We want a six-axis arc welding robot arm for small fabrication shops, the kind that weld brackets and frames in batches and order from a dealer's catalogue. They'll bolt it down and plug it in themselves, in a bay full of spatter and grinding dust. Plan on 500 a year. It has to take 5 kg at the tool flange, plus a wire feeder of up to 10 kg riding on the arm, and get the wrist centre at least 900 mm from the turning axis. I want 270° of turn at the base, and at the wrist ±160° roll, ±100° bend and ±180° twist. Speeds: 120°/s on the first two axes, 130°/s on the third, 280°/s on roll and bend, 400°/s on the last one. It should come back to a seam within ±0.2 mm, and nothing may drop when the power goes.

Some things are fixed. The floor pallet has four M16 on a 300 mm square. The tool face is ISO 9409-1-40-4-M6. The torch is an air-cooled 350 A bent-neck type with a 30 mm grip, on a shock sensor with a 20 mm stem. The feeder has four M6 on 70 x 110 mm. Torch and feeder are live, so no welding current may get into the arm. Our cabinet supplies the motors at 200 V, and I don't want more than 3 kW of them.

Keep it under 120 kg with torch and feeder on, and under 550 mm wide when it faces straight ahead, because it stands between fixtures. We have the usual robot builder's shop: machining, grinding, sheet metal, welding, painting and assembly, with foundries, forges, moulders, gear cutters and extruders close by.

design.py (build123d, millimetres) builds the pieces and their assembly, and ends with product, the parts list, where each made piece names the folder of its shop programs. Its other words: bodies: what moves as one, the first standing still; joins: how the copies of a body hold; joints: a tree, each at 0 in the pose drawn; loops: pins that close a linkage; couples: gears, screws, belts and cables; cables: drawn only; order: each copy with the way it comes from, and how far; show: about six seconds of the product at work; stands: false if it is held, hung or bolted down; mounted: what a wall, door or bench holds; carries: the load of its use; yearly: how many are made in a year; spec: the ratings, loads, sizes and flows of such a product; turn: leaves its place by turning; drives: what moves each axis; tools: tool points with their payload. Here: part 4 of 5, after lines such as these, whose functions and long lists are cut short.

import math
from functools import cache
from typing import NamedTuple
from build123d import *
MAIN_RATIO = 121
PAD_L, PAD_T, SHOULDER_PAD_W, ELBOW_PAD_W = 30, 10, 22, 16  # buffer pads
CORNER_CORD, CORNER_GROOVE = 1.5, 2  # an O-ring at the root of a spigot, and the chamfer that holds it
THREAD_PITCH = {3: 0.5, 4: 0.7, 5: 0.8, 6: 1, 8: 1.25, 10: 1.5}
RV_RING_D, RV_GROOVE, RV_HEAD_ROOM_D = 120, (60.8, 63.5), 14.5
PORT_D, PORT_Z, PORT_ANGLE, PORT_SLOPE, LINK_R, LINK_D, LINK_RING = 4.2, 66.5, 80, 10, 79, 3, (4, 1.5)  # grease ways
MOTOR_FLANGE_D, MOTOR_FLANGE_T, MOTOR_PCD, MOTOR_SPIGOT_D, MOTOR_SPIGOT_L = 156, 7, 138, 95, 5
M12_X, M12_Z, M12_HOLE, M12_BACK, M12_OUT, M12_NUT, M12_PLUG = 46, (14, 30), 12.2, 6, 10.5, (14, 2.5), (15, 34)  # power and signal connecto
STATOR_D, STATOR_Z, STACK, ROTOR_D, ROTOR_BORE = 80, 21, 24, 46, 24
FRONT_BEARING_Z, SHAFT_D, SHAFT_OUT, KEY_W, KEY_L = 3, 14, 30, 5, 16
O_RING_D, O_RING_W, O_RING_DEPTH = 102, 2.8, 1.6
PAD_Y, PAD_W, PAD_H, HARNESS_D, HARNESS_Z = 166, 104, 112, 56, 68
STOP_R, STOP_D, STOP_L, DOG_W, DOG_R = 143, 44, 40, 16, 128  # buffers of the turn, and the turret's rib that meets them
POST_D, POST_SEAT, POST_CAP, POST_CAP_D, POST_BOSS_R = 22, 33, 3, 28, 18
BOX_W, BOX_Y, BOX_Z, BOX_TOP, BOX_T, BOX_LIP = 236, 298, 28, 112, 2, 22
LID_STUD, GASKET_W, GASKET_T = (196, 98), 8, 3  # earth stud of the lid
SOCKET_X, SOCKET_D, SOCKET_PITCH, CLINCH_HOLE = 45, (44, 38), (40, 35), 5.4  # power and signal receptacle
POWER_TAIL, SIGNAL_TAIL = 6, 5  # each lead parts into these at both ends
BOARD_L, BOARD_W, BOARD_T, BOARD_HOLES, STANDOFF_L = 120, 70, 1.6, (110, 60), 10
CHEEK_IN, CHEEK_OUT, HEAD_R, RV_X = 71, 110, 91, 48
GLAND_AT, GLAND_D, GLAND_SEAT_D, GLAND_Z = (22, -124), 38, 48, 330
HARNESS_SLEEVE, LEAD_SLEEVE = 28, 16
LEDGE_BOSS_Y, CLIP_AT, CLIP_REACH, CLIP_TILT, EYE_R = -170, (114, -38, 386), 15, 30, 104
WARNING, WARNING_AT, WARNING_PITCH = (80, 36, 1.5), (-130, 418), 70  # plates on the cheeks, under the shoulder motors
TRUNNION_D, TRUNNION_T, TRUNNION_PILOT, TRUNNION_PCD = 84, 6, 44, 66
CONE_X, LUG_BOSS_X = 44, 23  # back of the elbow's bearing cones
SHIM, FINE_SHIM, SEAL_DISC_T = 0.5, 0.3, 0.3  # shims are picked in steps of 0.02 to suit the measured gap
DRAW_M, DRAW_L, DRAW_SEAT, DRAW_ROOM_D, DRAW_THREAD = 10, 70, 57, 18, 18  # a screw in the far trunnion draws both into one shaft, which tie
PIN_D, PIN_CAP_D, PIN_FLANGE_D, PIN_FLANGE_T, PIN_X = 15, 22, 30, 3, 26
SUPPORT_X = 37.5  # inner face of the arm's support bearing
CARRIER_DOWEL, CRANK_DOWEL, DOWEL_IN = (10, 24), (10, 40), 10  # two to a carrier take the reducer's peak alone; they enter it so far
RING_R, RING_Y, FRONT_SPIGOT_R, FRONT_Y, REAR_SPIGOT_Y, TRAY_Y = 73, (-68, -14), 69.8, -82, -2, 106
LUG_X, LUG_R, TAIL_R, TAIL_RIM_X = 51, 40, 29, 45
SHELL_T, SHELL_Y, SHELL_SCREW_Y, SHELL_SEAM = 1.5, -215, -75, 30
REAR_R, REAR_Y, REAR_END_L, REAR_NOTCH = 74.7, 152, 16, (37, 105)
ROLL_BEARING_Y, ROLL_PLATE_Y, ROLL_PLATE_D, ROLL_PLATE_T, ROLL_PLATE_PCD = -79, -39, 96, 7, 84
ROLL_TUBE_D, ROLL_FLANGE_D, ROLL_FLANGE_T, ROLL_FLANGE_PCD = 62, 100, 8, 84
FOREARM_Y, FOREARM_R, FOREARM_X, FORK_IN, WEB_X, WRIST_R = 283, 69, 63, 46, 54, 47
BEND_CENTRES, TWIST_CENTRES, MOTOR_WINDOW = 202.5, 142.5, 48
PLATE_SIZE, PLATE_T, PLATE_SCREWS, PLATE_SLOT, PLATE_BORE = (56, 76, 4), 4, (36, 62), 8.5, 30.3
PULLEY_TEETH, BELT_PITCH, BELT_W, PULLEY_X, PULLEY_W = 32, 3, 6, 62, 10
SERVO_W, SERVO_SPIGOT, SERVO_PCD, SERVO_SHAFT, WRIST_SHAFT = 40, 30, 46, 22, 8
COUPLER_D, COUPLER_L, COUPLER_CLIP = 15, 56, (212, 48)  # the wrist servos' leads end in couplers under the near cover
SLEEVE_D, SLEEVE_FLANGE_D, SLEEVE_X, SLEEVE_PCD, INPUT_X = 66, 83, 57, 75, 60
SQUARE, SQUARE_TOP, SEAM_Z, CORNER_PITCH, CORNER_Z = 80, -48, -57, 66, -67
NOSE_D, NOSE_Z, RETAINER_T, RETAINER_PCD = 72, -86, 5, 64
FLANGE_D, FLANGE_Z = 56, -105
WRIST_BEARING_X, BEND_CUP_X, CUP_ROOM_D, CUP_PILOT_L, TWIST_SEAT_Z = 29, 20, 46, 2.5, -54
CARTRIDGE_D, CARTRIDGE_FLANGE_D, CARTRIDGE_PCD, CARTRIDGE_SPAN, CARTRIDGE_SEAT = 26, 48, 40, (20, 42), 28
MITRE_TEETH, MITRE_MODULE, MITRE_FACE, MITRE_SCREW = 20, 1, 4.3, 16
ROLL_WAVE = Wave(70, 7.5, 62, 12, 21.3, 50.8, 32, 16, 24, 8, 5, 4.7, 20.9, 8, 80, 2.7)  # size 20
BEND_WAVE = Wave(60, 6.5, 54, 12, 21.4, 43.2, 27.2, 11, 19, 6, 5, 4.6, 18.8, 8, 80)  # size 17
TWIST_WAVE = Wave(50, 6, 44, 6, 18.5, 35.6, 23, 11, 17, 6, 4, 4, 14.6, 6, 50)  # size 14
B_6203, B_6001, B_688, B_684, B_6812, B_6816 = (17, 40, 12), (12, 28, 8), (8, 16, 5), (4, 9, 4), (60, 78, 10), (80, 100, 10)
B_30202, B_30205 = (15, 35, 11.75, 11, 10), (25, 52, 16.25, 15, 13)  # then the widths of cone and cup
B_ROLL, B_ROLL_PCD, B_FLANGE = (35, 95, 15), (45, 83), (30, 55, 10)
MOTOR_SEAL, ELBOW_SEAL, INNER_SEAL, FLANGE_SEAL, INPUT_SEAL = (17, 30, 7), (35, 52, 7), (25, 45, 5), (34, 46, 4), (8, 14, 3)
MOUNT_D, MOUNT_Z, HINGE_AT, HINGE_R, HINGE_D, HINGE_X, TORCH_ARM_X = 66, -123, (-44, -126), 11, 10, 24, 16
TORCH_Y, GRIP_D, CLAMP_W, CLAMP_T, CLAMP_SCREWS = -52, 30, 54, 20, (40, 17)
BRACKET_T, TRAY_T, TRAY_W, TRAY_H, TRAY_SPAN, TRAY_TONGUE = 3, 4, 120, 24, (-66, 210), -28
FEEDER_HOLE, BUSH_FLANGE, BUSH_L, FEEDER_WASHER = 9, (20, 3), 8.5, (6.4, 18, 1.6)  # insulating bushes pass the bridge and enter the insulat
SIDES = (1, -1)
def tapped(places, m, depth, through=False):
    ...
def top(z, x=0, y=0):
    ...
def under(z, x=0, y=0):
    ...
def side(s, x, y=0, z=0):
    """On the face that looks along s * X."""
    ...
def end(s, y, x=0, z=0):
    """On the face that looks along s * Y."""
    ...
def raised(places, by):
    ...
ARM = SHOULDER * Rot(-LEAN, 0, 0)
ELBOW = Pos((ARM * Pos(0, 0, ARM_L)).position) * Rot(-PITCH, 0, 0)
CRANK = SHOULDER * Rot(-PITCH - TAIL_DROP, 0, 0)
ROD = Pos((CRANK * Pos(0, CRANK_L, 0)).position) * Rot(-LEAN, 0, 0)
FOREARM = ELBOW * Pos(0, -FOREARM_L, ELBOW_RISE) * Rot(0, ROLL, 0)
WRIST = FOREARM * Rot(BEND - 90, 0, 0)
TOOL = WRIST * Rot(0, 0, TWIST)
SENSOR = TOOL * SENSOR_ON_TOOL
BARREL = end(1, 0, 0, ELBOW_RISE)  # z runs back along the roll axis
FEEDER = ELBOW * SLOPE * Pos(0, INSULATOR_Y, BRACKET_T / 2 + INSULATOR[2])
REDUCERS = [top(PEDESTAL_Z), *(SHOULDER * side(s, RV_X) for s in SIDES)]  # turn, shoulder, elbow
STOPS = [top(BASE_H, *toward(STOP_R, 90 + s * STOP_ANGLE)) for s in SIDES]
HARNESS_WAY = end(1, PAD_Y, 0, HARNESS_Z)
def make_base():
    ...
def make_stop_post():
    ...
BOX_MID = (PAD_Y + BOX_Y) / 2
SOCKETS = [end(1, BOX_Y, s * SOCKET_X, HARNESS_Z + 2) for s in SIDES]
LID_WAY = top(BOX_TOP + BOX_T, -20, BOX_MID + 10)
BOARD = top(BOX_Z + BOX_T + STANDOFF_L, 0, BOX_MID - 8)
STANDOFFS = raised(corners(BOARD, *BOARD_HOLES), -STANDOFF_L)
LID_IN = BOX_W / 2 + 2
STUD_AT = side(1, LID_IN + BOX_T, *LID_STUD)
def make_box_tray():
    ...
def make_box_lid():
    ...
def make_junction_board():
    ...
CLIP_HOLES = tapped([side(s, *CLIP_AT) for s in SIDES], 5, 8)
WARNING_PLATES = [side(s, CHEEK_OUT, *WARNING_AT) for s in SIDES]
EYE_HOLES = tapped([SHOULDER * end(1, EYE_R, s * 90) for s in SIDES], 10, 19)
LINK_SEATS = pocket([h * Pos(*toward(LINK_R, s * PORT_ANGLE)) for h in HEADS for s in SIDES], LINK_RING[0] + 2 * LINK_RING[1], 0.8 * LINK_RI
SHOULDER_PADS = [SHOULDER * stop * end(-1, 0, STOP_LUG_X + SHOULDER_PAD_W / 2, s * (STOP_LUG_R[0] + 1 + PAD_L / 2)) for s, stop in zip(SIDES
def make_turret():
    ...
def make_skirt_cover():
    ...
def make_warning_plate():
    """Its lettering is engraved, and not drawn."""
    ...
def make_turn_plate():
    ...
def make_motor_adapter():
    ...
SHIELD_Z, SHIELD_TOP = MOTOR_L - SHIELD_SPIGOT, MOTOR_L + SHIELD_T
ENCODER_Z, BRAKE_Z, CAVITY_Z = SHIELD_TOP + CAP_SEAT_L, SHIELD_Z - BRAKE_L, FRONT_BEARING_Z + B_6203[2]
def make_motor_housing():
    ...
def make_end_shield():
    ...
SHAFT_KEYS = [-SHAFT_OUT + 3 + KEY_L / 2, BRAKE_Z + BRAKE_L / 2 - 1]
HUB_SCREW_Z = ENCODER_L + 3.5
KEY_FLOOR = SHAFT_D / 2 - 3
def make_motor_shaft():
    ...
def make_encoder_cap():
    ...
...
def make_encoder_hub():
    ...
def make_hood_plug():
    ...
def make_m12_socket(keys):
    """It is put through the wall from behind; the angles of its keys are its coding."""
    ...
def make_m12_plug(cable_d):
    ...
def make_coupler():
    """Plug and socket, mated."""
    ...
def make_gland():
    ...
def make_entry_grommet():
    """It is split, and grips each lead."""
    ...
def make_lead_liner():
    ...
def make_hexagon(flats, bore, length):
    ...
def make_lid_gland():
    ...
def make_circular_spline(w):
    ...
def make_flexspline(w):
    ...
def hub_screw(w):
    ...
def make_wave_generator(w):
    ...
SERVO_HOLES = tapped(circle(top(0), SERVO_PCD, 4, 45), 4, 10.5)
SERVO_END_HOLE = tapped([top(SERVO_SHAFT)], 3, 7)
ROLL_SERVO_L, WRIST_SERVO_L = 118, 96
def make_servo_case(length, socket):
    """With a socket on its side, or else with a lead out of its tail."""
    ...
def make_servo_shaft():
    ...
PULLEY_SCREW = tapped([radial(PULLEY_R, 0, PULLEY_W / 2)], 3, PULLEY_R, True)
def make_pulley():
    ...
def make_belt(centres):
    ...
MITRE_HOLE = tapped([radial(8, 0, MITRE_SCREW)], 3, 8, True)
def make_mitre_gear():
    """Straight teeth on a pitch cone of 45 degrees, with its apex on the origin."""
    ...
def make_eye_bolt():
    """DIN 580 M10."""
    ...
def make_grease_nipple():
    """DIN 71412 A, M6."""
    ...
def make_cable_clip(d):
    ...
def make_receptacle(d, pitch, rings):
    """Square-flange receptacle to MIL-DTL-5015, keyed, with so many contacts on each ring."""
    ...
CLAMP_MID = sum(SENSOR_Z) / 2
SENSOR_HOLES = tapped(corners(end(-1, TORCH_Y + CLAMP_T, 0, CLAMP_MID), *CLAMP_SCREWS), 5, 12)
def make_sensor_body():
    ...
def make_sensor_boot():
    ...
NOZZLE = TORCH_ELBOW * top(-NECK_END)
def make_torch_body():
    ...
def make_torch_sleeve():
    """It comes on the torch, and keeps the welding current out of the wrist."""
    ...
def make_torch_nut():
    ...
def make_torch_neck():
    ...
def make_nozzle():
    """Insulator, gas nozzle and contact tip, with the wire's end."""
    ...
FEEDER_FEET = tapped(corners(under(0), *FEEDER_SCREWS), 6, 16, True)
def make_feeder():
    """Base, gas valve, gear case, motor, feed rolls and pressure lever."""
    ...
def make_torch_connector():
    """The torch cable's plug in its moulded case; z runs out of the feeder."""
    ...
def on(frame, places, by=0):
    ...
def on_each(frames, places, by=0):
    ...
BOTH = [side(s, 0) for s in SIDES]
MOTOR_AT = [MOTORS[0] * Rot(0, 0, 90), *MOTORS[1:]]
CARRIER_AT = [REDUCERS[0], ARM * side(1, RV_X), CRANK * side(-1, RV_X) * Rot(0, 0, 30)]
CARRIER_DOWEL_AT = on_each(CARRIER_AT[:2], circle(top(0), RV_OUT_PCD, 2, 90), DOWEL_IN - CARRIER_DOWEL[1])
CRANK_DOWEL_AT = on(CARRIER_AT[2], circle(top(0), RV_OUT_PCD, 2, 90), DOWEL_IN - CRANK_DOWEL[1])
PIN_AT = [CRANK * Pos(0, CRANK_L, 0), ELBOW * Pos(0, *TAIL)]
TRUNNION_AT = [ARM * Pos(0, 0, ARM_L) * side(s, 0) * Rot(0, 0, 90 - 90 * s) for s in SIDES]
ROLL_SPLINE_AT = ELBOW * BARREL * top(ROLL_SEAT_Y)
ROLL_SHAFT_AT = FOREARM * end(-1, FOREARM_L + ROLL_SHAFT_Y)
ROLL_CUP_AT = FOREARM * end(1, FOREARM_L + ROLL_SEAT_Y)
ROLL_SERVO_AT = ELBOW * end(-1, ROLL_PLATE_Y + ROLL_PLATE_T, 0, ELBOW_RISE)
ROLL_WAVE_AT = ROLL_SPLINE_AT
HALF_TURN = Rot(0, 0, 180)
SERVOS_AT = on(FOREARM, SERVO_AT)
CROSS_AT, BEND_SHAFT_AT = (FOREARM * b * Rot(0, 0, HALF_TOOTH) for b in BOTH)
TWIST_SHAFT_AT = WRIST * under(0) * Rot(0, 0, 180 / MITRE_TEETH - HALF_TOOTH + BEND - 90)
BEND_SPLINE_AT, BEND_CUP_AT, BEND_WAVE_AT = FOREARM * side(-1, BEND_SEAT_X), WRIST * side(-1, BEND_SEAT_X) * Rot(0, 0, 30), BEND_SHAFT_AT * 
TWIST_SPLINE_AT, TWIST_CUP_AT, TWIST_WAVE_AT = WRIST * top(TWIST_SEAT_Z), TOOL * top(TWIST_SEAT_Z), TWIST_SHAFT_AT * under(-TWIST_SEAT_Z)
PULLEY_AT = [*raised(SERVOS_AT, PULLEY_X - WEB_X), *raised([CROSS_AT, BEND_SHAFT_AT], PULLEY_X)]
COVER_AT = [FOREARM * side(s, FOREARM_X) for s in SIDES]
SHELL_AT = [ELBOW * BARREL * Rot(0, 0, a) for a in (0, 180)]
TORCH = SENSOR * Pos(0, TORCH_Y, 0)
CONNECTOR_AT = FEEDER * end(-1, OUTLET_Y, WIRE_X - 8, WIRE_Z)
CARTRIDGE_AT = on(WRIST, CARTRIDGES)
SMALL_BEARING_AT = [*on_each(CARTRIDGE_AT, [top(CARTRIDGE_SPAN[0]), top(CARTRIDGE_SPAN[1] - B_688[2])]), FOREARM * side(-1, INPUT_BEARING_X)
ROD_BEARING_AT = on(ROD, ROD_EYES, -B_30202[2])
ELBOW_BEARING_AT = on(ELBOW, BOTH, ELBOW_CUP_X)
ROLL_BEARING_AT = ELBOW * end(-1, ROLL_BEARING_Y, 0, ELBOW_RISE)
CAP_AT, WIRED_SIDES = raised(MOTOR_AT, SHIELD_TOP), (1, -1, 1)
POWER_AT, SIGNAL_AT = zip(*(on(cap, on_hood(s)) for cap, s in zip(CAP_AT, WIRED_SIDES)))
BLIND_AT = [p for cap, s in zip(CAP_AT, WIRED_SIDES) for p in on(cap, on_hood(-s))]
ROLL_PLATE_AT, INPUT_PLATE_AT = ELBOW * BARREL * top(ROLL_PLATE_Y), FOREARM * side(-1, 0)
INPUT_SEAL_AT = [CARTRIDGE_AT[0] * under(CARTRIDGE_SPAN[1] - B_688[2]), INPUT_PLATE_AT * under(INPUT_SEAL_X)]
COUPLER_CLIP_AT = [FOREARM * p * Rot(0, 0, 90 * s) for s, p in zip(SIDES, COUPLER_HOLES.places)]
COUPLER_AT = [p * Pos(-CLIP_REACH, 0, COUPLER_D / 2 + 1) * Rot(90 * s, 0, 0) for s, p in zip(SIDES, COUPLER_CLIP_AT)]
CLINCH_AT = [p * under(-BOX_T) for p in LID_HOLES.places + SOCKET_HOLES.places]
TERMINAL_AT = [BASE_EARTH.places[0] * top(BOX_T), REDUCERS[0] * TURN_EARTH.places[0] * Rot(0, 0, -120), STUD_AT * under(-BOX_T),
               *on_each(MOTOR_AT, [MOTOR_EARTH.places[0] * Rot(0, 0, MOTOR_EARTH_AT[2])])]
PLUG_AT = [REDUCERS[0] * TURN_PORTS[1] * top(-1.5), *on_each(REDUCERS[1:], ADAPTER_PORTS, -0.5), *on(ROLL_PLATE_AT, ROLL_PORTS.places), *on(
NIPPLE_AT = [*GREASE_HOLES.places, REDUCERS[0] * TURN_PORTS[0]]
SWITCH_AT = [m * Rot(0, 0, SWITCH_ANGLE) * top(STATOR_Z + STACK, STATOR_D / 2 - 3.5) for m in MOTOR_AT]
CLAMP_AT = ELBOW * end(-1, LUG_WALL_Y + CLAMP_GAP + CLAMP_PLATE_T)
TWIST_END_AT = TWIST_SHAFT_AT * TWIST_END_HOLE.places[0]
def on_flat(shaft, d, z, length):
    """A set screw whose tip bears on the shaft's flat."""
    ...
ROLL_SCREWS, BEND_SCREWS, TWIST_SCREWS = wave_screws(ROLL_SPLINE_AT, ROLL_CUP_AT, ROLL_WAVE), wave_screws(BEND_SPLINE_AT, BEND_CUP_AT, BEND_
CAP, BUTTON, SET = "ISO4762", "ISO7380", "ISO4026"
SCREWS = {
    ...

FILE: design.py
    "Trunnion screw": (CAP, 5, 16, on(ARM, TRUNNION_HOLES.places, TRUNNION_T)),
    "Draw screw": (CAP, DRAW_M, DRAW_L, raised(TRUNNION_AT[1:], DRAW_SEAT)),
    "Harness clamp screw": (CAP, 5, 14, on(ELBOW, CLAMP_HOLES.places)),
    "Roll bearing screw": (CAP, 4, 20, on(ELBOW, ROLL_BEARING_HOLES.places, B_ROLL[2] - 4.4)),
    "Roll shaft screw": (CAP, 4, 20, on(ROLL_SHAFT_AT, ROLL_SHAFT_HOLES.places, B_ROLL[2] - 4.4)),
    "Roll spline screw": (CAP, 3, 14, ROLL_SCREWS[0]),
    "Roll cup screw": (CAP, ROLL_WAVE.boss_m, 16, ROLL_SCREWS[1]),
    "Roll plate screw": (CAP, 5, 16, on(ELBOW, ROLL_PLATE_HOLES.places, ROLL_PLATE_T)),
    "Roll servo screw": (CAP, 4, 20, on(ROLL_SERVO_AT, SERVO_HOLES.places, ROLL_PLATE_T + ROLL_SPIGOT_L)),
    "Roll end screw": (CAP, 3, 8, [ROLL_WAVE_AT * under(0)]),
    "Shell screw": (CAP, 4, 8, on(ELBOW, SHELL_HOLES.places, SHELL_T + 0.1)),
    "Rear cover screw": (CAP, 4, 8, on(ELBOW, REAR_HOLES.places, REAR_R - RING_R)),
    "Forearm screw": (CAP, 6, 20, on(FOREARM, FOREARM_HOLES.places, ROLL_FLANGE_T)),
    "Cover screw": (CAP, 4, 12, on(FOREARM, COVER_HOLES.places, COVER_LIP)),
    "Servo plate screw": (CAP, 4, 12, on(FOREARM, PLATE_HOLES.places, PLATE_T)),
    "Servo screw": (CAP, 4, 10, on_each(SERVOS_AT, SERVO_HOLES.places, PLATE_T)),
    "Coupler screw": (CAP, 5, 8, raised(COUPLER_CLIP_AT, 1)),
    "Near sleeve screw": (CAP, 4, 10, on(FOREARM, SLEEVE_HOLES.places[:6], SLEEVE_X - WEB_X)),
    "Far sleeve screw": (BUTTON, 4, 14, on(FOREARM, SLEEVE_HOLES.places[6:], INPUT_X - WEB_X)),
    "Bend spline screw": (CAP, 3, 12, BEND_SCREWS[0]),
    "Bend cup screw": (CAP, BEND_WAVE.boss_m, 12, BEND_SCREWS[1]),
    "Cartridge screw": (CAP, 3, 8, on(WRIST, CARTRIDGE_HOLES.places, CARTRIDGE_FLANGE_T)),
    "Twist spline screw": (CAP, 3, 12, TWIST_SCREWS[0]),
    "Twist cup screw": (CAP, TWIST_WAVE.boss_m, 14, TWIST_SCREWS[1]),
    "Twist end screw": (CAP, 3, 6, [TWIST_END_AT * top(0.8)]),
    "Corner screw": (CAP, 5, 16, on(WRIST, CORNER_HOLES.places, SEAM_Z - CORNER_Z)),
    "Retainer screw": (CAP, 3, 12, on(WRIST, RETAINER_HOLES.places, RETAINER_T)),

    "Encoder set screw": (SET, 3, 4, [on_flat(m, 8, ENCODER_Z + HUB_SCREW_Z, 4) for m in MOTOR_AT]),
    "Pulley set screw": (SET, 3, 8, [on_flat(p, WRIST_SHAFT, PULLEY_W / 2, 8) for p in PULLEY_AT]),
    "Mitre set screw": (SET, 3, 4, [on_flat(p, WRIST_SHAFT, MITRE_SCREW, 4) for p in (CROSS_AT, TWIST_SHAFT_AT)]),
    "Hub set screw": (SET, 3, 4, [on_flat(p, w.shaft, w.width + w.hub / 2, 4) for p, w in ((ROLL_WAVE_AT, ROLL_WAVE), (BEND_WAVE_AT, BEND_WAVE), (TWIST_WAVE_AT, TWIST_WAVE))]),
    "Mount screw": (CAP, 6, 16, on(TOOL, ISO_HOLES.places, FLANGE_Z - MOUNT_FLOOR)),
    "Lock screw": (CAP, 6, 20, on(TOOL, LOCK_HOLE.places, MOUNT_FLAT - LOCK_Y)),
    "Stem screw": (CAP, 5, 25, on(SENSOR, STEM_HOLES.places, STEM_CAP_T + 0.5)),
    "Torch clamp screw": (CAP, 5, 50, on(SENSOR, SENSOR_HOLES.places, 2 * CLAMP_T)),
    "Tray screw": (CAP, 6, 14, on(ELBOW, FEEDER_HOLES.places, TRAY_T)),
    "Wedge screw": (BUTTON, 6, 14, on(ELBOW, WEDGE_BOLT_AT)),
    "Foot screw": (BUTTON, 6, 14, on(ELBOW, FOOT_BOLT_AT)),
    "Bridge screw": (CAP, 8, 16, on(ELBOW, FRONT_BOLT_AT)),
    "Feeder screw": (CAP, 6, 25, on(ELBOW, FEEDER_BOLT_AT, BUSH_FLANGE[1] + FEEDER_WASHER[2])),
}


def at(places, piece):
    return [place * piece for place in places]


def screws(name):
    return at(SCREWS[name][3], make_screw(*SCREWS[name][:3]))


def behind(places, grip):
    """Where the nuts stand."""
    return [ELBOW * p * under(-grip) for p in places]


if __name__ == "__main__":
    assembly = Compound(children=[
        Location() * make_base(),  # Base-1
        *at(STOPS, make_tube(POST_D, STOP_D, STOP_L)),  # Stop sleeve
        *at(STOPS, make_stop_post()),  # Stop post
        Location() * make_box_tray(),  # Box tray-1
        Location() * make_box_lid(),  # Box lid-1
        *at([side(s, LID_IN, BOX_MID, BOX_Z) * Rot(0, 0, 90 - 90 * s) for s in SIDES], make_box_gasket()),  # Box gasket
        STUD_AT * make_nut(5),  # Earth nut-1
        *at(CLINCH_AT, make_clinch_nut()),  # Clinch nut
        HARNESS_WAY * top(BOX_T) * make_entry_grommet(),  # Entry grommet-1
        *at(TERMINAL_AT, make_ring_terminal()),  # Earth terminal
        LID_WAY * make_lid_gland(),  # Lid gland-1
        LID_WAY * under(-BOX_T) * make_hexagon(22, 16, 5),  # Gland nut-1
        SOCKETS[0] * make_receptacle(SOCKET_D[0], SOCKET_PITCH[0], (1, 6, 12, 18)),  # Receptacle-1
        SOCKETS[1] * make_receptacle(SOCKET_D[1], SOCKET_PITCH[1], (1, 8, 15)),  # Signal receptacle-1
        *at(STANDOFFS, make_hexagon(5.5, 3, STANDOFF_L)),  # Standoff
        BOARD * make_junction_board(),  # Junction board-1
        Location() * make_turret(),  # Turret-1
        *at(SHOULDER_PADS, make_buffer_pad(SHOULDER_PAD_W)),  # Shoulder buffer
        Location() * make_skirt_cover(),  # Skirt cover-1
        REDUCERS[0] * make_turn_plate(),  # Turn plate-1
        *at(REDUCERS[1:], make_motor_adapter()),  # Motor adapter
        *at(EYE_HOLES.places, make_eye_bolt()),  # Eye bolt
        *at(NIPPLE_AT, make_grease_nipple()),  # Grease nipple
        *at(PLUG_AT, make_screw(SET, 5, 6)),  # Port plug
        *at(raised(LINK_SEATS.places, -LINK_SEATS.depth / 2), make_o_ring(*LINK_RING)),  # Link O-ring
        *at([Pos(s * (CHEEK_OUT + 1), 0, 0) for s in SIDES], make_lead_liner()),  # Lead liner
        *at([p * Rot(0, 0, s * CLIP_TILT) for s, p in zip(SIDES, CLIP_HOLES.places)], make_cable_clip(LEAD_SLEEVE)),  # Cable clip
        *at(WARNING_PLATES, make_warning_plate()),  # Warning plate
        top(GLAND_Z, *GLAND_AT) * make_gland(),  # Harness gland-1
        *at(REDUCERS, make_reducer_case()),  # Reducer case
        *at(CARRIER_AT, make_reducer_carrier()),  # Reducer carrier
        *at(CARRIER_DOWEL_AT, make_dowel(*CARRIER_DOWEL)),  # Carrier dowel
        *at(raised(REDUCERS, sum(RV_GROOVE) / 2), make_o_ring(RV_RING_D, 2)),  # Reducer O-ring
        *at(MOTOR_AT, make_input_gear()),  # Input gear
        *at(MOTOR_AT, make_motor_housing()),  # Motor housing
        *at(MOTOR_AT, make_end_shield()),  # End shield
        *at(MOTOR_AT, make_motor_shaft()),  # Motor shaft
        *at(CAP_AT, make_encoder_cap()),  # Encoder cap
        *at(raised(MOTOR_AT, STATOR_Z), make_stator()),  # Stator
        *at(SWITCH_AT, make_thermal_switch()),  # Thermal switch
        *at(raised(MOTOR_AT, STATOR_Z), make_rotor()),  # Rotor
        *at(raised(MOTOR_AT, BRAKE_Z), make_brake_body()),  # Brake body
        *at(raised(MOTOR_AT, BRAKE_Z), make_brake_disc()),  # Brake disc
        *at(raised(MOTOR_AT, ENCODER_Z), make_encoder_case()),  # Encoder case
        *at(raised(MOTOR_AT, ENCODER_Z), make_encoder_hub()),  # Encoder hub
        *at(raised(MOTOR_AT, FRONT_BEARING_Z), make_outer_ring(B_6203)),  # Front bearing outer
        *at(raised(MOTOR_AT, FRONT_BEARING_Z), make_inner_ring(B_6203)),  # Front bearing inner
        *at(raised(MOTOR_AT, SHIELD_Z), make_outer_ring(B_6001, BALL_TRACK)),  # Rear bearing outer
        *at(raised(MOTOR_AT, SHIELD_Z), make_inner_ring(B_6001, BALL_TRACK)),  # Rear bearing inner
        *at(raised(MOTOR_AT, SHIELD_Z + B_6001[2]), make_wave_spring()),  # Wave spring
        *at(on_each(MOTOR_AT, [under(MOTOR_SEAL[2] - MOTOR_SPIGOT_L)]), make_seal(MOTOR_SEAL)),  # Motor seal
        *at(raised(MOTOR_AT, O_RING_DEPTH / 2), make_o_ring(O_RING_D - 2, 2)),  # Motor O-ring
        *at(on_each(MOTOR_AT, [top(z, KEY_FLOOR) for z in SHAFT_KEYS]), make_key()),  # Key
        *at(POWER_AT, make_m12_socket((90, 200))),  # Power socket
        *at(SIGNAL_AT, make_m12_socket((45,))),  # Signal socket
        *at([*POWER_AT, *SIGNAL_AT], make_hexagon(M12_NUT[0], 12, M12_NUT[1])),  # Socket nut
        *at(POWER_AT, make_m12_plug(POWER_TAIL)),  # Power plug
        *at(SIGNAL_AT, make_m12_plug(SIGNAL_TAIL)),  # Signal plug
        *at(BLIND_AT, make_hood_plug()),  # Hood plug
        ARM * make_lower_arm(),  # Lower arm-1
        *at(on(ARM, ELBOW_PADS), make_buffer_pad(ELBOW_PAD_W)),  # Elbow buffer
        ARM * side(-1, SUPPORT_X) * make_outer_ring(B_6816, BALL_TRACK),  # Support bearing outer-1
        CRANK * side(-1, SUPPORT_X) * make_inner_ring(B_6816, BALL_TRACK),  # Support bearing inner-1
        CRANK * make_crank(),  # Crank-1
        CRANK * side(-1, 0) * make_crank_hub(),  # Crank hub-1
        *at(CRANK_DOWEL_AT, make_dowel(*CRANK_DOWEL)),  # Crank dowel
        ROD * make_link_rod(),  # Link rod-1
        *at(ROD_BEARING_AT, make_taper_cup(B_30202)),  # Rod bearing cup
        *at(ROD_BEARING_AT, make_taper_cone(B_30202)),  # Rod bearing cone
        *at(on_each(PIN_AT, BOTH[:1], -CONE_GAP / 2), make_tube(PIN_D + 0.1, 20, CONE_GAP)),  # Cone spacer
        *at(ROD_BEARING_AT, make_sealing_disc(B_30202)),  # Sealing disc
        *at(on(ROD, ROD_EYES, SEAL_DISC_T), make_tube(PIN_D + 0.1, 21, SHIM)),  # Rod shim
        *at(on_each(PIN_AT, BOTH[:1]), make_rod_pin()),  # Rod pin
        *at(on(PIN_AT[0], BOTH), make_crank_pin_cap()),  # Crank pin cap
        *at(on(PIN_AT[1], BOTH), make_tail_pin_cap()),  # Tail pin cap
        TRUNNION_AT[0] * make_trunnion(),  # Trunnion-1
        TRUNNION_AT[1] * make_far_trunnion(),  # Far trunnion-1
        *at(ELBOW_BEARING_AT, make_taper_cup(B_30205)),  # Elbow bearing cup
        *at(ELBOW_BEARING_AT, make_taper_cone(B_30205)),  # Elbow bearing cone
        *at(on(ELBOW, BOTH, CONE_X), make_tube(B_30205[0] + 0.1, 32, SHIM)),  # Elbow shim
        *at(on(ELBOW, BOTH, ELBOW_CUP_X - INNER_SEAL[2]), make_seal(INNER_SEAL)),  # Inner elbow seal
        *at(on_each(on(ELBOW, BOTH), [under(LUG_X)]), make_seal(ELBOW_SEAL)),  # Elbow seal
        ELBOW * make_elbow_housing(),  # Elbow housing-1
        CLAMP_AT * make_harness_clamp(),  # Harness clamp-1
        *at(on(CLAMP_AT, CLAMP_PLATE_HOLES.places), make_tube(5.3, 10, CLAMP_GAP)),  # Clamp spacer
        *at([ELBOW * end(1, FRONT_Y, *ROLL_WAY), FOREARM * end(-1, FOREARM_Y, *FOREARM_WAY)], make_tube(10, BUSH_HOLE + 0.6, 10)),  # Harness bush
        *at(SHELL_AT, make_barrel_shell()),  # Barrel shell
        ELBOW * BARREL * make_rear_shell(),  # Rear shell-1
        ELBOW * BARREL * under(REAR_Y + REAR_END_L) * make_rear_end(),  # Rear end-1
        ROLL_BEARING_AT * make_crossed_ring(B_ROLL, True, ROLL_OUTER_CUTS),  # Roll bearing outer-1
        ROLL_SHAFT_AT * top(-B_ROLL[2]) * make_crossed_ring(B_ROLL, False, ROLL_INNER_CUTS),  # Roll bearing inner-1
        ROLL_SPLINE_AT * make_circular_spline(ROLL_WAVE),  # Roll circular spline-1
        ROLL_CUP_AT * make_flexspline(ROLL_WAVE),  # Roll flexspline-1
        ROLL_WAVE_AT * make_wave_generator(ROLL_WAVE),  # Roll wave generator-1
        ROLL_PLATE_AT * make_roll_plate(),  # Roll plate-1
        ROLL_PLATE_AT * make_corner_ring(ROLL_WAVE.od),  # Roll O-ring-1
        ROLL_SERVO_AT * HALF_TURN * make_servo_case(ROLL_SERVO_L, True),  # Roll servo-1
        ROLL_SERVO_AT * make_servo_shaft(),  # Roll servo shaft-1
        ROLL_SHAFT_AT * make_roll_shaft(),  # Roll shaft-1
        FOREARM * make_forearm(),  # Forearm-1
        *at(COVER_AT, make_side_cover()),  # Side cover
        *at(SERVOS_AT, make_servo_plate()),  # Servo plate
        *at([SERVOS_AT[0], SERVOS_AT[1] * HALF_TURN], make_servo_case(WRIST_SERVO_L, False)),  # Wrist servo
        *at(SERVOS_AT, make_servo_shaft()),  # Wrist servo shaft
        *at(COUPLER_AT, make_coupler()),  # Coupler
        *at(COUPLER_CLIP_AT, make_cable_clip(COUPLER_D)),  # Coupler clip
        *at(PULLEY_AT, make_pulley()),  # Pulley
        FOREARM * side(1, PULLEY_X + PULLEY_W / 2) * make_belt(TWIST_CENTRES),  # Twist belt-1
        FOREARM * side(-1, PULLEY_X + PULLEY_W / 2) * make_belt(BEND_CENTRES),  # Bend belt-1
        *at(on(FOREARM, BOTH), make_wrist_sleeve()),  # Wrist sleeve
        *at(on(FOREARM, BOTH, WRIST_BEARING_OUT), make_tube(B_6812[0] + 0.1, 65, SHIM)),  # Wrist shim
        *at(on(WRIST, BOTH, WRIST_BEARING_X), make_outer_ring(B_6812, BALL_TRACK)),  # Wrist bearing outer
        *at(on(FOREARM, BOTH, WRIST_BEARING_X), make_inner_ring(B_6812, BALL_TRACK)),  # Wrist bearing inner
        BEND_SPLINE_AT * make_circular_spline(BEND_WAVE),  # Bend circular spline-1
        BEND_CUP_AT * make_flexspline(BEND_WAVE),  # Bend flexspline-1
        BEND_WAVE_AT * make_wave_generator(BEND_WAVE),  # Bend wave generator-1
        BEND_SHAFT_AT * make_bend_shaft(),  # Bend shaft-1
        BEND_SHAFT_AT * top(BEND_HUB_X) * make_tube(WRIST_SHAFT + 0.1, 10.5, INPUT_BEARING_X - BEND_HUB_X),  # Bend spacer-1
        INPUT_PLATE_AT * make_input_plate(),  # Input plate-1
        INPUT_PLATE_AT * top(SLEEVE_X) * make_corner_ring(BEND_WAVE.od),  # Bend O-ring-1
        *at(INPUT_SEAL_AT, make_seal(INPUT_SEAL)),  # Input seal
        WRIST * side(-1, PILOT_X) * make_outer_ring(B_684, SMALL_TRACK),  # Pilot bearing outer-1
        WRIST * side(-1, PILOT_X) * make_inner_ring(B_684, SMALL_TRACK),  # Pilot bearing inner-1
        *at(SMALL_BEARING_AT, make_outer_ring(B_688)),  # Shaft bearing outer
        *at(SMALL_BEARING_AT, make_inner_ring(B_688)),  # Shaft bearing inner
        WRIST * make_wrist_housing(),  # Wrist housing-1
        *at(CARTRIDGE_AT, make_cartridge()),  # Cartridge
        CARTRIDGE_AT[0] * top(CARTRIDGE_SEAT) * make_corner_ring(CARTRIDGE_D),  # Cartridge O-ring-1
        CROSS_AT * make_cross_shaft(),  # Cross shaft-1
        TWIST_SHAFT_AT * make_twist_shaft(),  # Twist shaft-1
        *at([CROSS_AT, TWIST_SHAFT_AT], make_mitre_gear()),  # Mitre gear
        WRIST * make_twist_housing(),  # Twist housing-1
        WRIST * under(SEAM_Z) * make_corner_ring(TWIST_SPIGOT_D),  # Twist O-ring-1
        TWIST_SPLINE_AT * make_circular_spline(TWIST_WAVE),  # Twist circular spline-1
        TWIST_CUP_AT * make_flexspline(TWIST_WAVE),  # Twist flexspline-1
        TWIST_WAVE_AT * make_wave_generator(TWIST_WAVE),  # Twist wave generator-1
        TWIST_END_AT * make_tube(3.2, 9, 0.8),  # End washer-1
        WRIST * top(NOSE_Z) * make_crossed_ring(B_FLANGE, True),  # Flange bearing outer-1
        TOOL * top(NOSE_Z) * make_crossed_ring(B_FLANGE, False),  # Flange bearing inner-1
        WRIST * top(FLANGE_BEARING_Z) * make_tube(45, B_FLANGE[1] - 0.1, FINE_SHIM),  # Outer flange shim-1
        TOOL * top(NOSE_Z - FINE_SHIM) * make_tube(B_FLANGE[0] + 0.1, 42, FINE_SHIM),  # Inner flange shim-1
        WRIST * make_retainer(),  # Retainer-1
        WRIST * top(RETAINER_Z + 0.3) * make_seal(FLANGE_SEAL),  # Flange seal-1
        TOOL * make_tool_flange(),  # Tool flange-1
        TOOL * top(FLANGE_BEARING_Z) * make_flange_plate(),  # Flange plate-1
        TOOL * DOWEL * top(-7) * make_dowel(6, 12),  # Flange dowel-1
        TOOL * make_mount_ring(),  # Mount ring-1
        TOOL * side(1, -HINGE_X, *HINGE_AT) * make_dowel(HINGE_D, 2 * HINGE_X),  # Mount pin-1
        SENSOR * make_torch_arm(),  # Torch arm-1
        SENSOR * top(STEM_MID) * make_stem_cap(),  # Stem cap-1
        SENSOR * make_sensor_body(),  # Shock sensor-1
        SENSOR * make_sensor_boot(),  # Sensor boot-1
        *at([TORCH * Rot(0, 0, a) * top(CLAMP_MID) for a in (180, 0)], make_torch_clamp()),  # Torch clamp
        TORCH * make_torch_body(),  # Torch body-1
        TORCH * make_torch_sleeve(),  # Torch sleeve-1
        TORCH * make_torch_nut(),  # Torch nut-1
        TORCH * make_torch_neck(),  # Torch neck-1
        TORCH * NOZZLE * make_nozzle(),  # Torch nozzle-1
        ELBOW * make_feeder_tray(),  # Feeder tray-1
        ELBOW * make_near_wedge(),  # Near wedge-1
        ELBOW * make_far_wedge(),  # Far wedge-1
        ELBOW * make_feeder_bridge(),  # Feeder bridge-1

        FEEDER * make_insulator(),  # Insulator-1
        FEEDER * make_feeder(),  # Wire feeder-1
        CONNECTOR_AT * make_torch_connector(),  # Torch connector-1
        *at(on(ELBOW, FEEDER_BOLT_AT), make_insulating_bush()),  # Insulating washer
        *at(on(ELBOW, FEEDER_BOLT_AT, BUSH_FLANGE[1]), make_tube(*FEEDER_WASHER)),  # Feeder washer
        *at(behind([*WEDGE_BOLT_AT, *FOOT_BOLT_AT], BRACKET_T + TRAY_T), make_nut(6)),  # Bracket nut
        *at(behind(FRONT_BOLT_AT, 2 * BRACKET_T), make_nut(8)),  # Bridge nut
        *screws("Stop screw"),  # Stop screw
        *screws("Box screw"),  # Box screw
        *screws("Base earth screw"),  # Base earth screw
        *screws("Plate earth screw"),  # Plate earth screw
        *screws("Lid earth screw"),  # Lid earth screw
        *screws("Motor earth screw"),  # Motor earth screw
        *screws("Lid screw"),  # Lid screw
        *screws("Receptacle screw"),  # Receptacle screw
        *screws("Standoff screw"),  # Standoff screw
        *screws("Board screw"),  # Board screw
        *screws("Case screw"),  # Case screw
        *screws("Carrier bolt"),  # Carrier bolt
        *screws("Crank bolt"),  # Crank bolt
        *screws("Turn plate screw"),  # Turn plate screw
        *screws("Adapter screw"),  # Adapter screw
        *screws("Motor screw"),  # Motor screw
        *screws("Shield screw"),  # Shield screw
        *screws("Brake screw"),  # Brake screw
        *screws("Encoder screw"),  # Encoder screw
        *screws("Cap screw"),  # Cap screw
        *screws("Gear screw"),  # Gear screw
        *screws("Skirt screw"),  # Skirt screw
        *screws("Clip screw"),  # Clip screw
        *screws("Warning screw"),  # Warning screw
        *screws("Earth screw"),  # Earth screw
        *screws("Crank pin screw"),  # Crank pin screw
        *screws("Tail pin screw"),  # Tail pin screw
        *screws("Trunnion screw"),  # Trunnion screw
        *screws("Draw screw"),  # Draw screw
        *screws("Harness clamp screw"),  # Harness clamp screw
        *screws("Roll bearing screw"),  # Roll bearing screw
        *screws("Roll shaft screw"),  # Roll shaft screw
        *screws("Roll spline screw"),  # Roll spline screw
        *screws("Roll cup screw"),  # Roll cup screw
        *screws("Roll plate screw"),  # Roll plate screw
        *screws("Roll servo screw"),  # Roll servo screw
        *screws("Roll end screw"),  # Roll end screw
        *screws("Shell screw"),  # Shell screw
        *screws("Rear cover screw"),  # Rear cover screw
        *screws("Forearm screw"),  # Forearm screw
        *screws("Cover screw"),  # Cover screw
        *screws("Servo plate screw"),  # Servo plate screw
        *screws("Servo screw"),  # Servo screw
        *screws("Coupler screw"),  # Coupler screw
        *screws("Near sleeve screw"),  # Near sleeve screw
        *screws("Far sleeve screw"),  # Far sleeve screw
        *screws("Bend spline screw"),  # Bend spline screw
        *screws("Bend cup screw"),  # Bend cup screw
        *screws("Cartridge screw"),  # Cartridge screw
        *screws("Twist spline screw"),  # Twist spline screw
        *screws("Twist cup screw"),  # Twist cup screw
        *screws("Twist end screw"),  # Twist end screw
        *screws("Corner screw"),  # Corner screw
        *screws("Retainer screw"),  # Retainer screw
        *screws("Encoder set screw"),  # Encoder set screw
        *screws("Pulley set screw"),  # Pulley set screw
        *screws("Mitre set screw"),  # Mitre set screw
        *screws("Hub set screw"),  # Hub set screw
        *screws("Mount screw"),  # Mount screw
        *screws("Lock screw"),  # Lock screw
        *screws("Stem screw"),  # Stem screw
        *screws("Torch clamp screw"),  # Torch clamp screw
        *screws("Tray screw"),  # Tray screw
        *screws("Wedge screw"),  # Wedge screw
        *screws("Foot screw"),  # Foot screw
        *screws("Bridge screw"),  # Bridge screw
        *screws("Feeder screw"),  # Feeder screw
    ])


# ================================================================ Product
IVORY, GREY, BLACK, STEEL, ALU, RUBBER = "#ddd8c0 paint", "#3d4043 paint", "black plastic", "steel", "aluminium", "black rubber"
GREEN_YELLOW = "#9bb52a rubber"
A356, BAR, SHEET, C45 = "aluminium A356", "aluminium 6061-T6", "steel DC01", "steel C45"


def xyz(v):
    return [round(c, 4) for c in v]


def spot(frame, x=0, y=0, z=0):
    return xyz((frame * Pos(x, y, z)).position)


def way(frame, x=0, y=0, z=1):
    return xyz(((frame * Pos(x, y, z)).position - frame.position).normalized())


def threads(*cuts):
    return [{"male": False, "d": c.d, "pitch": THREAD_PITCH[c.d], "from": spot(p), "to": spot(p, z=-c.depth)} for c in cuts for p in c.places]


def made(name, material, finish, *cuts):
    return {name: {"folder": name.lower().replace(" ", "_"), "material": material, "finish": finish, **({"threads": threads(*cuts)} if cuts else {})}}


def bought(name, sold_as, finish=STEEL, material=STEEL, grams=0, taps=(), **more):
    return {name: {"bought": sold_as, "finish": finish, "material": material, **({"grams": grams} if grams else {}), **({"threads": threads(*taps)} if taps else {}), **more}}


def unit(sold_as, *parts):
    """The parts (name, grams, ...) of one bought unit."""
    return {k: v for name, grams, *rest in parts for k, v in bought(name, sold_as, grams=grams, **(rest[0] if rest else {})).items()}


def ball_bearing(name, sold_as, grams):
    return unit(sold_as, (f"{name} outer", 0.7 * grams), (f"{name} inner", 0.3 * grams))


def wave_set(axis, w, size, torque, grams, series=""):
    return unit(f"strain wave reducer, {series}cup component set {size}, {w.ratio} to 1, {torque} N m", (f"{axis} circular spline", 0.5 * grams), (f"{axis} flexspline", 0.2 * grams),
                (f"{axis} wave generator", 0.3 * grams, {"taps": [hub_screw(w)]}))


def male(m, length):
    return [{"male": True, "d": m, "pitch": THREAD_PITCH[m], "from": [0, 0, 0], "to": [0, 0, -length]}]


def fine_thread(is_male, d, pitch, z0, z1):
    return [{"male": is_male, "d": d, "pitch": pitch, "from": [0, 0, z0], "to": [0, 0, z1]}]


def m12_pair(name, sold_as):
    return {**bought(f"{name} socket", f"panel connector {sold_as}, rear mounting, with leads", "nickel", "brass", 14, threads=fine_thread(True, 12, 1, 0, M12_OUT)),
            **bought(f"{name} plug", f"moulded cable connector {sold_as}", BLACK, "PA6", 16, threads=fine_thread(False, 12, 1, M12_NUT[1] + 1, M12_OUT))}


def servo(name, watts, torque, grams):
    return unit(f"AC servo motor 200 V {watts} W, {torque} N m, 5000 rpm, 40 flange, with shaft seal, 24 V brake and absolute encoder",
                (name, 0.8 * grams, {"finish": "black paint", "material": ALU, "taps": [SERVO_HOLES]}), (f"{name} shaft", 0.2 * grams, {"taps": [SERVO_END_HOLE]}))


TORCH_NAME = "air-cooled MAG robot torch 350 A, bent neck, with insulating sleeve, cable and plug"
PIECES = {
    **made("Base", "cast iron", GREY), **made("Stop post", "alloy steel 42CrMo4", "blackened steel"), **made("Box tray", SHEET, GREY), **made("Box lid", SHEET, GREY), **made("Junction board", "FR4", "green"),
    **made("Turret", A356, IVORY), **made("Skirt cover", SHEET, IVORY), **made("Turn plate", BAR, ALU), **made("Motor adapter", BAR, IVORY),
    **made("Motor housing", A356, GREY), **made("End shield", BAR, GREY), **made("Motor shaft", C45, STEEL), **made("Encoder cap", "PBT-GF30", "#4a4d50 plastic"),
    **made("Lower arm", A356, IVORY), **made("Crank", "ductile iron", IVORY), **made("Crank hub", C45, STEEL), **made("Link rod", A356, IVORY),
    **made("Rod pin", C45, STEEL), **made("Crank pin cap", C45, IVORY), **made("Tail pin cap", C45, IVORY), **made("Trunnion", C45, IVORY), **made("Far trunnion", C45, IVORY),
    **made("Elbow housing", A356, IVORY), **made("Harness clamp", "mild steel S235", "zinc steel"), **made("Barrel shell", "aluminium 5052-H32", IVORY),
    **made("Rear shell", "aluminium 5052-H32", IVORY), **made("Rear end", "aluminium 5052-H32", IVORY), **made("Roll plate", BAR, ALU), **made("Roll shaft", BAR, ALU),
    **made("Forearm", A356, IVORY), **made("Side cover", A356, IVORY), **made("Servo plate", "mild steel S235", "zinc steel"), **made("Wrist sleeve", C45, STEEL), **made("Input plate", BAR, ALU),
    **made("Bend shaft", C45, STEEL), **made("Cross shaft", C45, STEEL), **made("Twist shaft", C45, STEEL), **made("Cartridge", BAR, ALU),
    **made("Wrist housing", A356, IVORY), **made("Twist housing", A356, IVORY), **made("Retainer", BAR, IVORY), **made("Tool flange", C45, STEEL), **made("Flange plate", C45, STEEL),
    **made("Mount ring", BAR, ALU), **made("Torch arm", BAR, ALU), **made("Stem cap", BAR, ALU), **made("Torch clamp", BAR, ALU),
    **made("Feeder tray", "structural steel S355", "#8d8a7c paint"), **made("Near wedge", SHEET, "#8d8a7c paint"), **made("Far wedge", SHEET, "#8d8a7c paint"),
    **made("Feeder bridge", SHEET, "#8d8a7c paint"), **made("Insulator", "phenolic laminate", "#4b3626 plastic"),
    **unit(f"cycloidal reducer, size 20, {MAIN_RATIO} to 1, 167 N m, with main bearings and seal", ("Reducer case", 1900), ("Reducer carrier", 2700), ("Input gear", 70),
           ("Reducer O-ring", 2, {"finish": RUBBER, "material": "rubber NBR"})),
    **unit("frameless servo motor 200 V 750 W, 2.4 N m, 80 x 24", ("Stator", 720, {"finish": "copper"}), ("Rotor", 220)),
    **unit("spring-applied brake 24 V 10 W, 2 N m", ("Brake body", 330), ("Brake disc", 55)),
    **unit("multi-turn absolute encoder 5 V, 17 bit, 8 hollow shaft", ("Encoder case", 70, {"finish": BLACK, "material": ALU}), ("Encoder hub", 20, {"taps": [ENCODER_HUB_HOLE]})),
    **wave_set("Roll", ROLL_WAVE, 20, 34, 280), **wave_set("Bend", BEND_WAVE, 17, 22, 150), **wave_set("Twist", TWIST_WAVE, 14, 7, 90, "high-torque "),
    **servo("Roll servo", 150, 0.48, 800), **servo("Wrist servo", 100, 0.32, 650),
    **ball_bearing("Front bearing", "BEARING 6203", 65), **ball_bearing("Rear bearing", "BEARING 6001", 22), **ball_bearing("Shaft bearing", "BEARING 688", 4), **ball_bearing("Pilot bearing", "BEARING 684", 1),
    **ball_bearing("Support bearing", "thin section bearing 80 x 100 x 10, radial, sealed, 12.7 kN", 150), **ball_bearing("Wrist bearing", "thin section bearing 60 x 78 x 10, radial, sealed, 11.4 kN", 100),
    **unit("tapered roller bearing 30202 J2, ISO 355, 15 x 35", ("Rod bearing cup", 18), ("Rod bearing cone", 35)),
    **unit("tapered roller bearing 30205 J2, ISO 355, 25 x 52", ("Elbow bearing cup", 50), ("Elbow bearing cone", 100)),
    **unit("bolted crossed roller bearing 35 x 95 x 15, sealed, both rings counterbored, static 22.3 kN", ("Roll bearing outer", 380), ("Roll bearing inner", 240)),
    **unit("crossed roller bearing 30 x 55 x 10, split outer ring, 8.36 kN", ("Flange bearing outer", 65), ("Flange bearing inner", 55)),
    **{k: v for name, size in (("Motor seal", MOTOR_SEAL), ("Elbow seal", ELBOW_SEAL), ("Inner elbow seal", INNER_SEAL), ("Flange seal", FLANGE_SEAL), ("Input seal", INPUT_SEAL))
       for k, v in bought(name, "rotary shaft seal {} x {} x {}, type A, nbr".format(*size), RUBBER, "rubber NBR").items()},
    "Motor O-ring": {"bought": "ORING 100x2"}, "Flange dowel": {"bought": "ISO2338 6x12"}, "Mount pin": {"bought": f"ISO2338 {HINGE_D}x{2 * HINGE_X}"},
    "Bracket nut": {"bought": "ISO4032 M6"}, "Bridge nut": {"bought": "ISO4032 M8"}, "Earth nut": {"bought": "ISO4032 M5"}, "Crank dowel": {"bought": "ISO2338 {}x{}".format(*CRANK_DOWEL)},
    "Carrier dowel": {"bought": "ISO2338 {}x{}".format(*CARRIER_DOWEL)},
    **{f"{name} O-ring": {"bought": f"ORING {d}x{CORNER_CORD}"} for name, d in (("Roll", ROLL_WAVE.od), ("Bend", BEND_WAVE.od), ("Twist", TWIST_SPIGOT_D), ("Cartridge", CARTRIDGE_D))},
    **bought("Insulating washer", f"insulating shoulder bush for M6, glass-epoxy, {FEEDER_HOLE} x {BUSH_L}, flange {BUSH_FLANGE[0]}", "#a9a36a plastic", "FR4"),
    **bought("Feeder washer", "wide washer DIN 9021 M6", "zinc steel"),
    **bought("Box gasket", f"self-adhesive closed-cell EPDM foam strip {GASKET_W} x {GASKET_T}", RUBBER, "foam"),
    **{k: v for name, w in (("Shoulder buffer", SHOULDER_PAD_W), ("Elbow buffer", ELBOW_PAD_W))
       for k, v in bought(name, f"polyurethane buffer pad {PAD_L} x {w} x {PAD_T}, 95 Shore A", RUBBER, "TPU").items()},
    "Link O-ring": {"bought": "ORING {}x{}".format(*LINK_RING)}, "Clinch nut": {"bought": "CLINCH M4"},
    **bought("Port plug", "screw plug M5 x 6, hexagon socket, with sealant coat", "zinc steel", threads=male(5, 6)),
    **bought("Wave spring", "wave spring washer for bearing 6001, 27.6 x 23 x 0.3, 40 N", STEEL, "spring steel", 0.4, flexible=True),
    **bought("Thermal switch", "bimetal thermal protector 130 C, opens when hot, 15 x 5.4 x 2.4", "white plastic", "PBT-GF30", 1),
    **bought("Sealing disc", "steel sealing ring for bearing 30202, on the cup", "zinc steel"), **bought("Rod shim", f"shim ring 15 x 21 x {SHIM}, steel, DIN 988"),
    **bought("Cone spacer", f"bearing spacer 15 x 20 x {CONE_GAP}, steel, ground to length"), **bought("Wrist shim", f"precision shim 60 x 65 x {SHIM}, steel"),
    **bought("Outer flange shim", f"shim ring 45 x 55 x {FINE_SHIM}, steel, DIN 988"), **bought("Inner flange shim", f"shim ring 30 x 42 x {FINE_SHIM}, steel, DIN 988"),
    **bought("Elbow shim", f"precision shim 25 x 32 x {SHIM}, steel"), **bought("Bend spacer", "spacer ring 8 x 10.5 x 0.5, steel"), **bought("End washer", "wide washer DIN 9021 M3", "zinc steel"),
    **bought("Clamp spacer", f"aluminium round spacer M5 x {CLAMP_GAP}, plain, outside 10", ALU, ALU), **bought("Earth terminal", "crimp ring terminal M5, 1.5 to 2.5 mm2", "tin", "copper"),
    **bought("Entry grommet", f"split cable entry grommet {HARNESS_D}, six cables", RUBBER, "rubber NBR"), **bought("Harness bush", f"split cable grommet {BUSH_HOLE} x 10, plain", RUBBER, "rubber NBR"),
    **bought("Lead liner", "edge grommet strip for an 8 mm wall", RUBBER, "rubber NBR"),
    **bought("Lid gland", "cable gland M16 x 1.5, cable 5 to 9 mm", BLACK, "PA6", threads=fine_thread(True, 16, 1.5, 0, -8)), **bought("Gland nut", "locknut M16 x 1.5", BLACK, "PA6", threads=fine_thread(False, 16, 1.5, 0, 5)),
    **bought("Key", f"parallel key DIN 6885 A {KEY_W} x {KEY_W} x {KEY_L}"),
    **bought("Stop sleeve", f"polyurethane buffer sleeve {STOP_D} x {STOP_L}, 90 Shore A", RUBBER, "TPU"),
    **bought("Standoff", f"hexagon standoff M3 x {STANDOFF_L}, female", "brass", "brass", taps=[tapped([top(STANDOFF_L)], 3, STANDOFF_L, True)]),
    **bought("Receptacle", "circular receptacle MIL-DTL-5015, shell 28, 37 contacts, keyed, 250 V 13 A", "#55583f paint", ALU, 90),
    **bought("Signal receptacle", "circular receptacle MIL-DTL-5015, shell 24, 24 contacts, keyed", "#55583f paint", ALU, 65),
    **m12_pair("Power", "M12, S-coded, 3 poles and earth, 630 V 12 A"), **m12_pair("Signal", "M12, A-coded, 12 poles, screened, 30 V 1.5 A"),
    **bought("Socket nut", "locknut M12 x 1, 14 across flats", "nickel", "brass", threads=fine_thread(False, 12, 1, 0, M12_NUT[1])),
    **bought("Coupler", "in-line hybrid connector, plug and socket, coded, 250 V 5 A with earth, and screened signal poles", BLACK, "PA6", 25), **bought("Coupler clip", f"P-clip {COUPLER_D}, steel", "zinc steel"),
    **bought("Eye bolt", "eye bolt DIN 580 M10", "#5a4a3c paint", threads=male(10, 17)),
    **bought("Grease nipple", "grease nipple DIN 71412 A M6", "zinc steel", threads=male(6, 5.5)),
    **bought("Cable clip", f"P-clip {LEAD_SLEEVE}, steel", "zinc steel"),
    **bought("Warning plate", "engraved plate {} x {} x {}, yellow: ARM FALLS WITHOUT THIS MOTOR. HANG ELBOW AND FOREARM IN SLINGS FIRST".format(*WARNING), "#e0b020 paint", ALU),
    **bought("Harness gland", f"conduit grommet {GLAND_D}", RUBBER, "rubber NBR"),
    **bought("Hood plug", "blind grommet 12", RUBBER, "rubber NBR"),
    **bought("Pulley", f"timing pulley round-tooth 3 mm, {PULLEY_TEETH} teeth, for belt {BELT_W}, bore 8", ALU, ALU, taps=[PULLEY_SCREW]),
    **{k: v for name, centres in (("Twist belt", TWIST_CENTRES), ("Bend belt", BEND_CENTRES))
       for k, v in bought(name, f"timing belt round-tooth 3 mm, {2 * centres + PULLEY_TEETH * BELT_PITCH:.0f} x {BELT_W}", RUBBER, "rubber CR", flexible=True).items()},
    **bought("Mitre gear", f"mitre gear module {MITRE_MODULE}, {MITRE_TEETH} teeth, hardened, bore 8", taps=[MITRE_HOLE]),
    **unit("torch shock sensor with break contact, 24 V", ("Shock sensor", 420, {"finish": ALU, "material": ALU, "taps": [SENSOR_HOLES]}), ("Sensor boot", 40, {"finish": RUBBER, "material": "rubber CR"})),
    **unit(TORCH_NAME, ("Torch body", 450, {"finish": "#2c2d2c plastic", "material": "brass"}), ("Torch nut", 35, {"finish": "#6b5f4c paint", "material": "brass"}),
           ("Torch sleeve", 18, {"finish": "#2c2d2c plastic", "material": "FR4"}), ("Torch neck", 260, {"finish": "#4a4740 paint", "material": "brass"}), ("Torch nozzle", 130, {"finish": "copper", "material": "copper"})),
    **bought("Torch connector", "torch cable plug 350 A, in its case", "#8c3a34 plastic", "PA6", 350),
    **bought("Wire feeder", "wire feeder 24 V 80 W, two rolls, with gas valve", "#46433c paint", ALU, 4200, [FEEDER_FEET]),
    **{name: {"bought": f"{standard} M{m}x{length}", "finish": "zinc steel"} for name, (standard, m, length, _) in SCREWS.items()},
}


def of(k, *names):
    return [f"{name}-{k}" for name in names]


def many(name, *numbers):
    return [f"{name}-{k}" for k in numbers]


def rings(name, k=1):
    return of(k, f"{name} outer", f"{name} inner")


def share(name, k=1, parts=1):
    """The k-th of so many equal shares of a set of screws."""
    n = len(SCREWS[name][3]) // parts
    return many(name, *range((k - 1) * n + 1, k * n + 1))


def sets(*names):
    return [copy for name in names for copy in share(name)]


def motor_frame(k):
    return [*of(k, "Motor housing", "End shield", "Encoder cap", "Stator", "Brake body", "Encoder case", "Front bearing outer", "Rear bearing outer", "Motor seal", "Motor O-ring", "Reducer case",
                "Reducer O-ring", "Wave spring", "Thermal switch", "Grease nipple", "Power socket", "Signal socket", "Power plug", "Signal plug"),
            *many("Socket nut", k, k + 3), *many("Hood plug", 2 * k - 1, 2 * k), f"Earth terminal-{k + 3}",
            *(c for name in ("Motor earth screw", "Motor screw", "Shield screw", "Brake screw", "Encoder screw", "Cap screw", "Case screw") for c in share(name, k, 3))]


def motor_rotor(k):
    return [*of(k, "Motor shaft", "Rotor", "Brake disc", "Encoder hub", "Front bearing inner", "Rear bearing inner", "Input gear", "Gear screw", "Encoder set screw"), *many("Key", 2 * k - 1, 2 * k)]


MAIN_AXES = ["turn", "shoulder", "elbow"]
BODIES = {
    "base": ["Base-1", "Reducer carrier-1", *many("Carrier dowel", 1, 2), *share("Carrier bolt", 1, 2)],
    "turret": [*of(1, "Turret", "Skirt cover", "Turn plate", "Harness gland"), *(c for k in (1, 2) for c in of(k, "Motor adapter", "Eye bolt", "Cable clip", "Lead liner", "Shoulder buffer", "Warning plate")),
               "Earth terminal-2", *many("Port plug", 1, 2, 3, 4, 5), *many("Link O-ring", 1, 2, 3, 4),
               *(c for k in (1, 2, 3) for c in motor_frame(k)), *sets("Turn plate screw", "Adapter screw", "Skirt screw", "Clip screw", "Warning screw", "Earth screw", "Plate earth screw")],
    **{f"{axis} rotor": motor_rotor(k) for k, axis in enumerate(MAIN_AXES, 1)},
    "lower arm": ["Lower arm-1", "Reducer carrier-2", *many("Carrier dowel", 3, 4), "Support bearing outer-1", *of(1, "Trunnion", "Far trunnion"), *many("Elbow bearing cone", 1, 2), *many("Elbow shim", 1, 2), *many("Elbow buffer", 1, 2, 3),
                  *share("Carrier bolt", 2, 2), *sets("Trunnion screw", "Draw screw")],
    "crank": [*of(1, "Crank", "Crank hub", "Crank dowel", "Support bearing inner", "Rod pin", "Cone spacer"), "Reducer carrier-3", "Crank dowel-2", *(c for k in (1, 2) for c in of(k, "Crank pin cap", "Rod bearing cone", "Sealing disc", "Rod shim")),
              *sets("Crank bolt", "Crank pin screw")],
    "rod": ["Link rod-1", *many("Rod bearing cup", 1, 2, 3, 4)],
    "elbow": [*of(1, "Elbow housing", "Harness clamp", "Rear shell", "Rear end", "Roll bearing outer", "Roll circular spline", "Roll plate", "Roll O-ring", "Roll servo", "Feeder tray", "Near wedge", "Far wedge", "Feeder bridge", "Insulator",
                  "Wire feeder", "Torch connector", "Harness bush"), *(c for k in (1, 2) for c in of(k, "Elbow bearing cup", "Elbow seal", "Inner elbow seal", "Tail pin cap", "Barrel shell", "Bridge nut", "Clamp spacer")),
              *of(2, "Rod pin", "Cone spacer"), *many("Port plug", 6, 7), *(c for k in (3, 4) for c in of(k, "Rod bearing cone", "Sealing disc", "Rod shim")),
              *(c for k in range(1, 5) for c in of(k, "Insulating washer", "Feeder washer")), *many("Bracket nut", *range(1, 7)),
              *sets("Tail pin screw", "Harness clamp screw", "Roll bearing screw", "Roll spline screw", "Roll plate screw", "Roll servo screw", "Shell screw", "Rear cover screw", "Tray screw", "Wedge screw", "Foot screw",
                    "Bridge screw", "Feeder screw")],
    "roll rotor": of(1, "Roll servo shaft", "Roll wave generator", "Hub set screw", "Roll end screw"),
    "forearm": [*of(1, "Forearm", "Roll shaft", "Roll bearing inner", "Roll flexspline", "Bend circular spline", "Input plate", "Bend O-ring", "Twist belt", "Bend belt"), "Shaft bearing outer-5", "Port plug-8", *of(2, "Harness bush", "Input seal"),
                *(c for k in (1, 2) for c in of(k, "Side cover", "Servo plate", "Wrist servo", "Wrist sleeve", "Wrist shim", "Wrist bearing inner", "Coupler", "Coupler clip")),
                *sets("Roll shaft screw", "Roll cup screw", "Forearm screw", "Cover screw", "Servo plate screw", "Servo screw", "Coupler screw", "Near sleeve screw", "Far sleeve screw", "Bend spline screw")],
    "twist rotor": of(1, "Wrist servo shaft", "Pulley", "Pulley set screw"),
    "bend rotor": of(2, "Wrist servo shaft", "Pulley", "Pulley set screw"),
    "bend input": [*of(1, "Bend shaft", "Bend wave generator", "Bend spacer", "Pilot bearing inner"), "Shaft bearing inner-5", "Hub set screw-2", *of(4, "Pulley", "Pulley set screw")],
    "wrist": [*of(1, "Wrist housing", "Twist housing", "Bend flexspline", "Pilot bearing outer", "Twist circular spline", "Flange bearing outer", "Retainer", "Flange seal"), *many("Cartridge", 1, 2),
              *of(1, "Input seal", "Cartridge O-ring", "Twist O-ring", "Outer flange shim"), "Port plug-9",
              *many("Wrist bearing outer", 1, 2), *many("Shaft bearing outer", 1, 2, 3, 4), *sets("Bend cup screw", "Cartridge screw", "Twist spline screw", "Corner screw", "Retainer screw")],
    "cross shaft": [*of(1, "Cross shaft", "Mitre gear", "Mitre set screw"), *many("Shaft bearing inner", 1, 2), *of(3, "Pulley", "Pulley set screw")],
    "twist input": [*of(1, "Twist shaft", "Twist wave generator", "End washer", "Twist end screw"), *of(2, "Mitre gear", "Mitre set screw"), *many("Shaft bearing inner", 3, 4), "Hub set screw-3"],
    "flange": [*of(1, "Tool flange", "Flange plate", "Flange bearing inner", "Inner flange shim", "Twist flexspline", "Flange dowel", "Mount ring", "Mount pin", "Torch arm", "Stem cap", "Shock sensor", "Sensor boot", "Torch body", "Torch sleeve", "Torch nut", "Torch neck",
                   "Torch nozzle"), *many("Torch clamp", 1, 2), *sets("Twist cup screw", "Mount screw", "Lock screw", "Stem screw", "Torch clamp screw")],
}


def pressed(*pairs):
    return [[a, b, "press"] for a, b in pairs]


JOINS = [
    *(j for k in (1, 2, 3) for j in (
        [*of(k, "Stator", "Motor housing"), "glue"], [*of(k, "Rotor", "Motor shaft"), "glue"], [*of(k, "Thermal switch", "Stator"), "glue"],
        *pressed(of(k, "Front bearing outer", "Motor housing"), of(k, "Front bearing inner", "Motor shaft"), of(k, "Rear bearing inner", "Motor shaft"),
                 of(k, "Motor seal", "Motor housing")), *([plug, f"Encoder cap-{k}", "snap"] for plug in many("Hood plug", 2 * k - 1, 2 * k)), [f"Elbow buffer-{k}", "Lower arm-1", "glue"])),
    *(j for k in (1, 2) for j in pressed((f"Elbow bearing cup-{k}", "Elbow housing-1"), (f"Elbow seal-{k}", "Elbow housing-1"), (f"Inner elbow seal-{k}", "Elbow housing-1"),
                                         (f"Wrist bearing outer-{k}", "Wrist housing-1"), (f"Crank pin cap-{k}", "Crank-1"), (f"Crank pin cap-{k}", "Rod pin-1"),
                                         (f"Tail pin cap-{k}", "Elbow housing-1"), (f"Tail pin cap-{k}", "Rod pin-2"))),
    *(j for k in (1, 2) for j in ([f"Shoulder buffer-{k}", "Turret-1", "glue"], [f"Box gasket-{k}", "Box lid-1", "glue"], [*of(k, "Coupler clip", "Coupler"), "clamp"])),
    *(j for k in (1, 2, 3, 4) for j in pressed((f"Rod bearing cup-{k}", "Link rod-1"), (f"Rod bearing cone-{k}", f"Rod pin-{(k + 1) // 2}"), (f"Shaft bearing outer-{k}", f"Cartridge-{(k + 1) // 2}"),
                                               (f"Shaft bearing inner-{k}", "Cross shaft-1" if k < 3 else "Twist shaft-1"))),
    *pressed(*((f"Clinch nut-{k + 1}", "Box tray-1") for k in range(len(CLINCH_AT))), of(1, "Entry grommet", "Base"), of(1, "Harness bush", "Elbow housing"), ("Harness bush-2", "Forearm-1")),
    *pressed(of(1, "Support bearing inner", "Crank hub"), of(1, "Crank dowel", "Crank hub"), ("Crank dowel-2", "Crank hub-1"),
             *((f"Carrier dowel-{k}", "Base-1" if k < 3 else "Lower arm-1") for k in (1, 2, 3, 4)), ("Shaft bearing outer-5", "Input plate-1"), of(1, "Input seal", "Cartridge"), ("Input seal-2", "Input plate-1"),
             ("Shaft bearing inner-5", "Bend shaft-1"), of(1, "Pilot bearing inner", "Bend shaft"), of(1, "Flange bearing outer", "Twist housing"),
             of(1, "Flange bearing inner", "Tool flange"), of(1, "Flange seal", "Retainer"), of(1, "Flange dowel", "Tool flange"), of(1, "Mount pin", "Mount ring")),
    [*of(1, "Torch connector", "Wire feeder"), "press"],  # the feeder's own thumb screw holds the plug in its socket
    [*of(1, "Harness gland", "Turret"), "snap"], *([f"Lead liner-{k}", "Turret-1", "glue"] for k in (1, 2)), [*of(1, "Rear end", "Rear shell"), "weld"], [*of(1, "Stem cap", "Shock sensor"), "clamp"],
]

X, Y, Z = (1, 0, 0), (0, 1, 0), (0, 0, 1)
WORLD = Location()
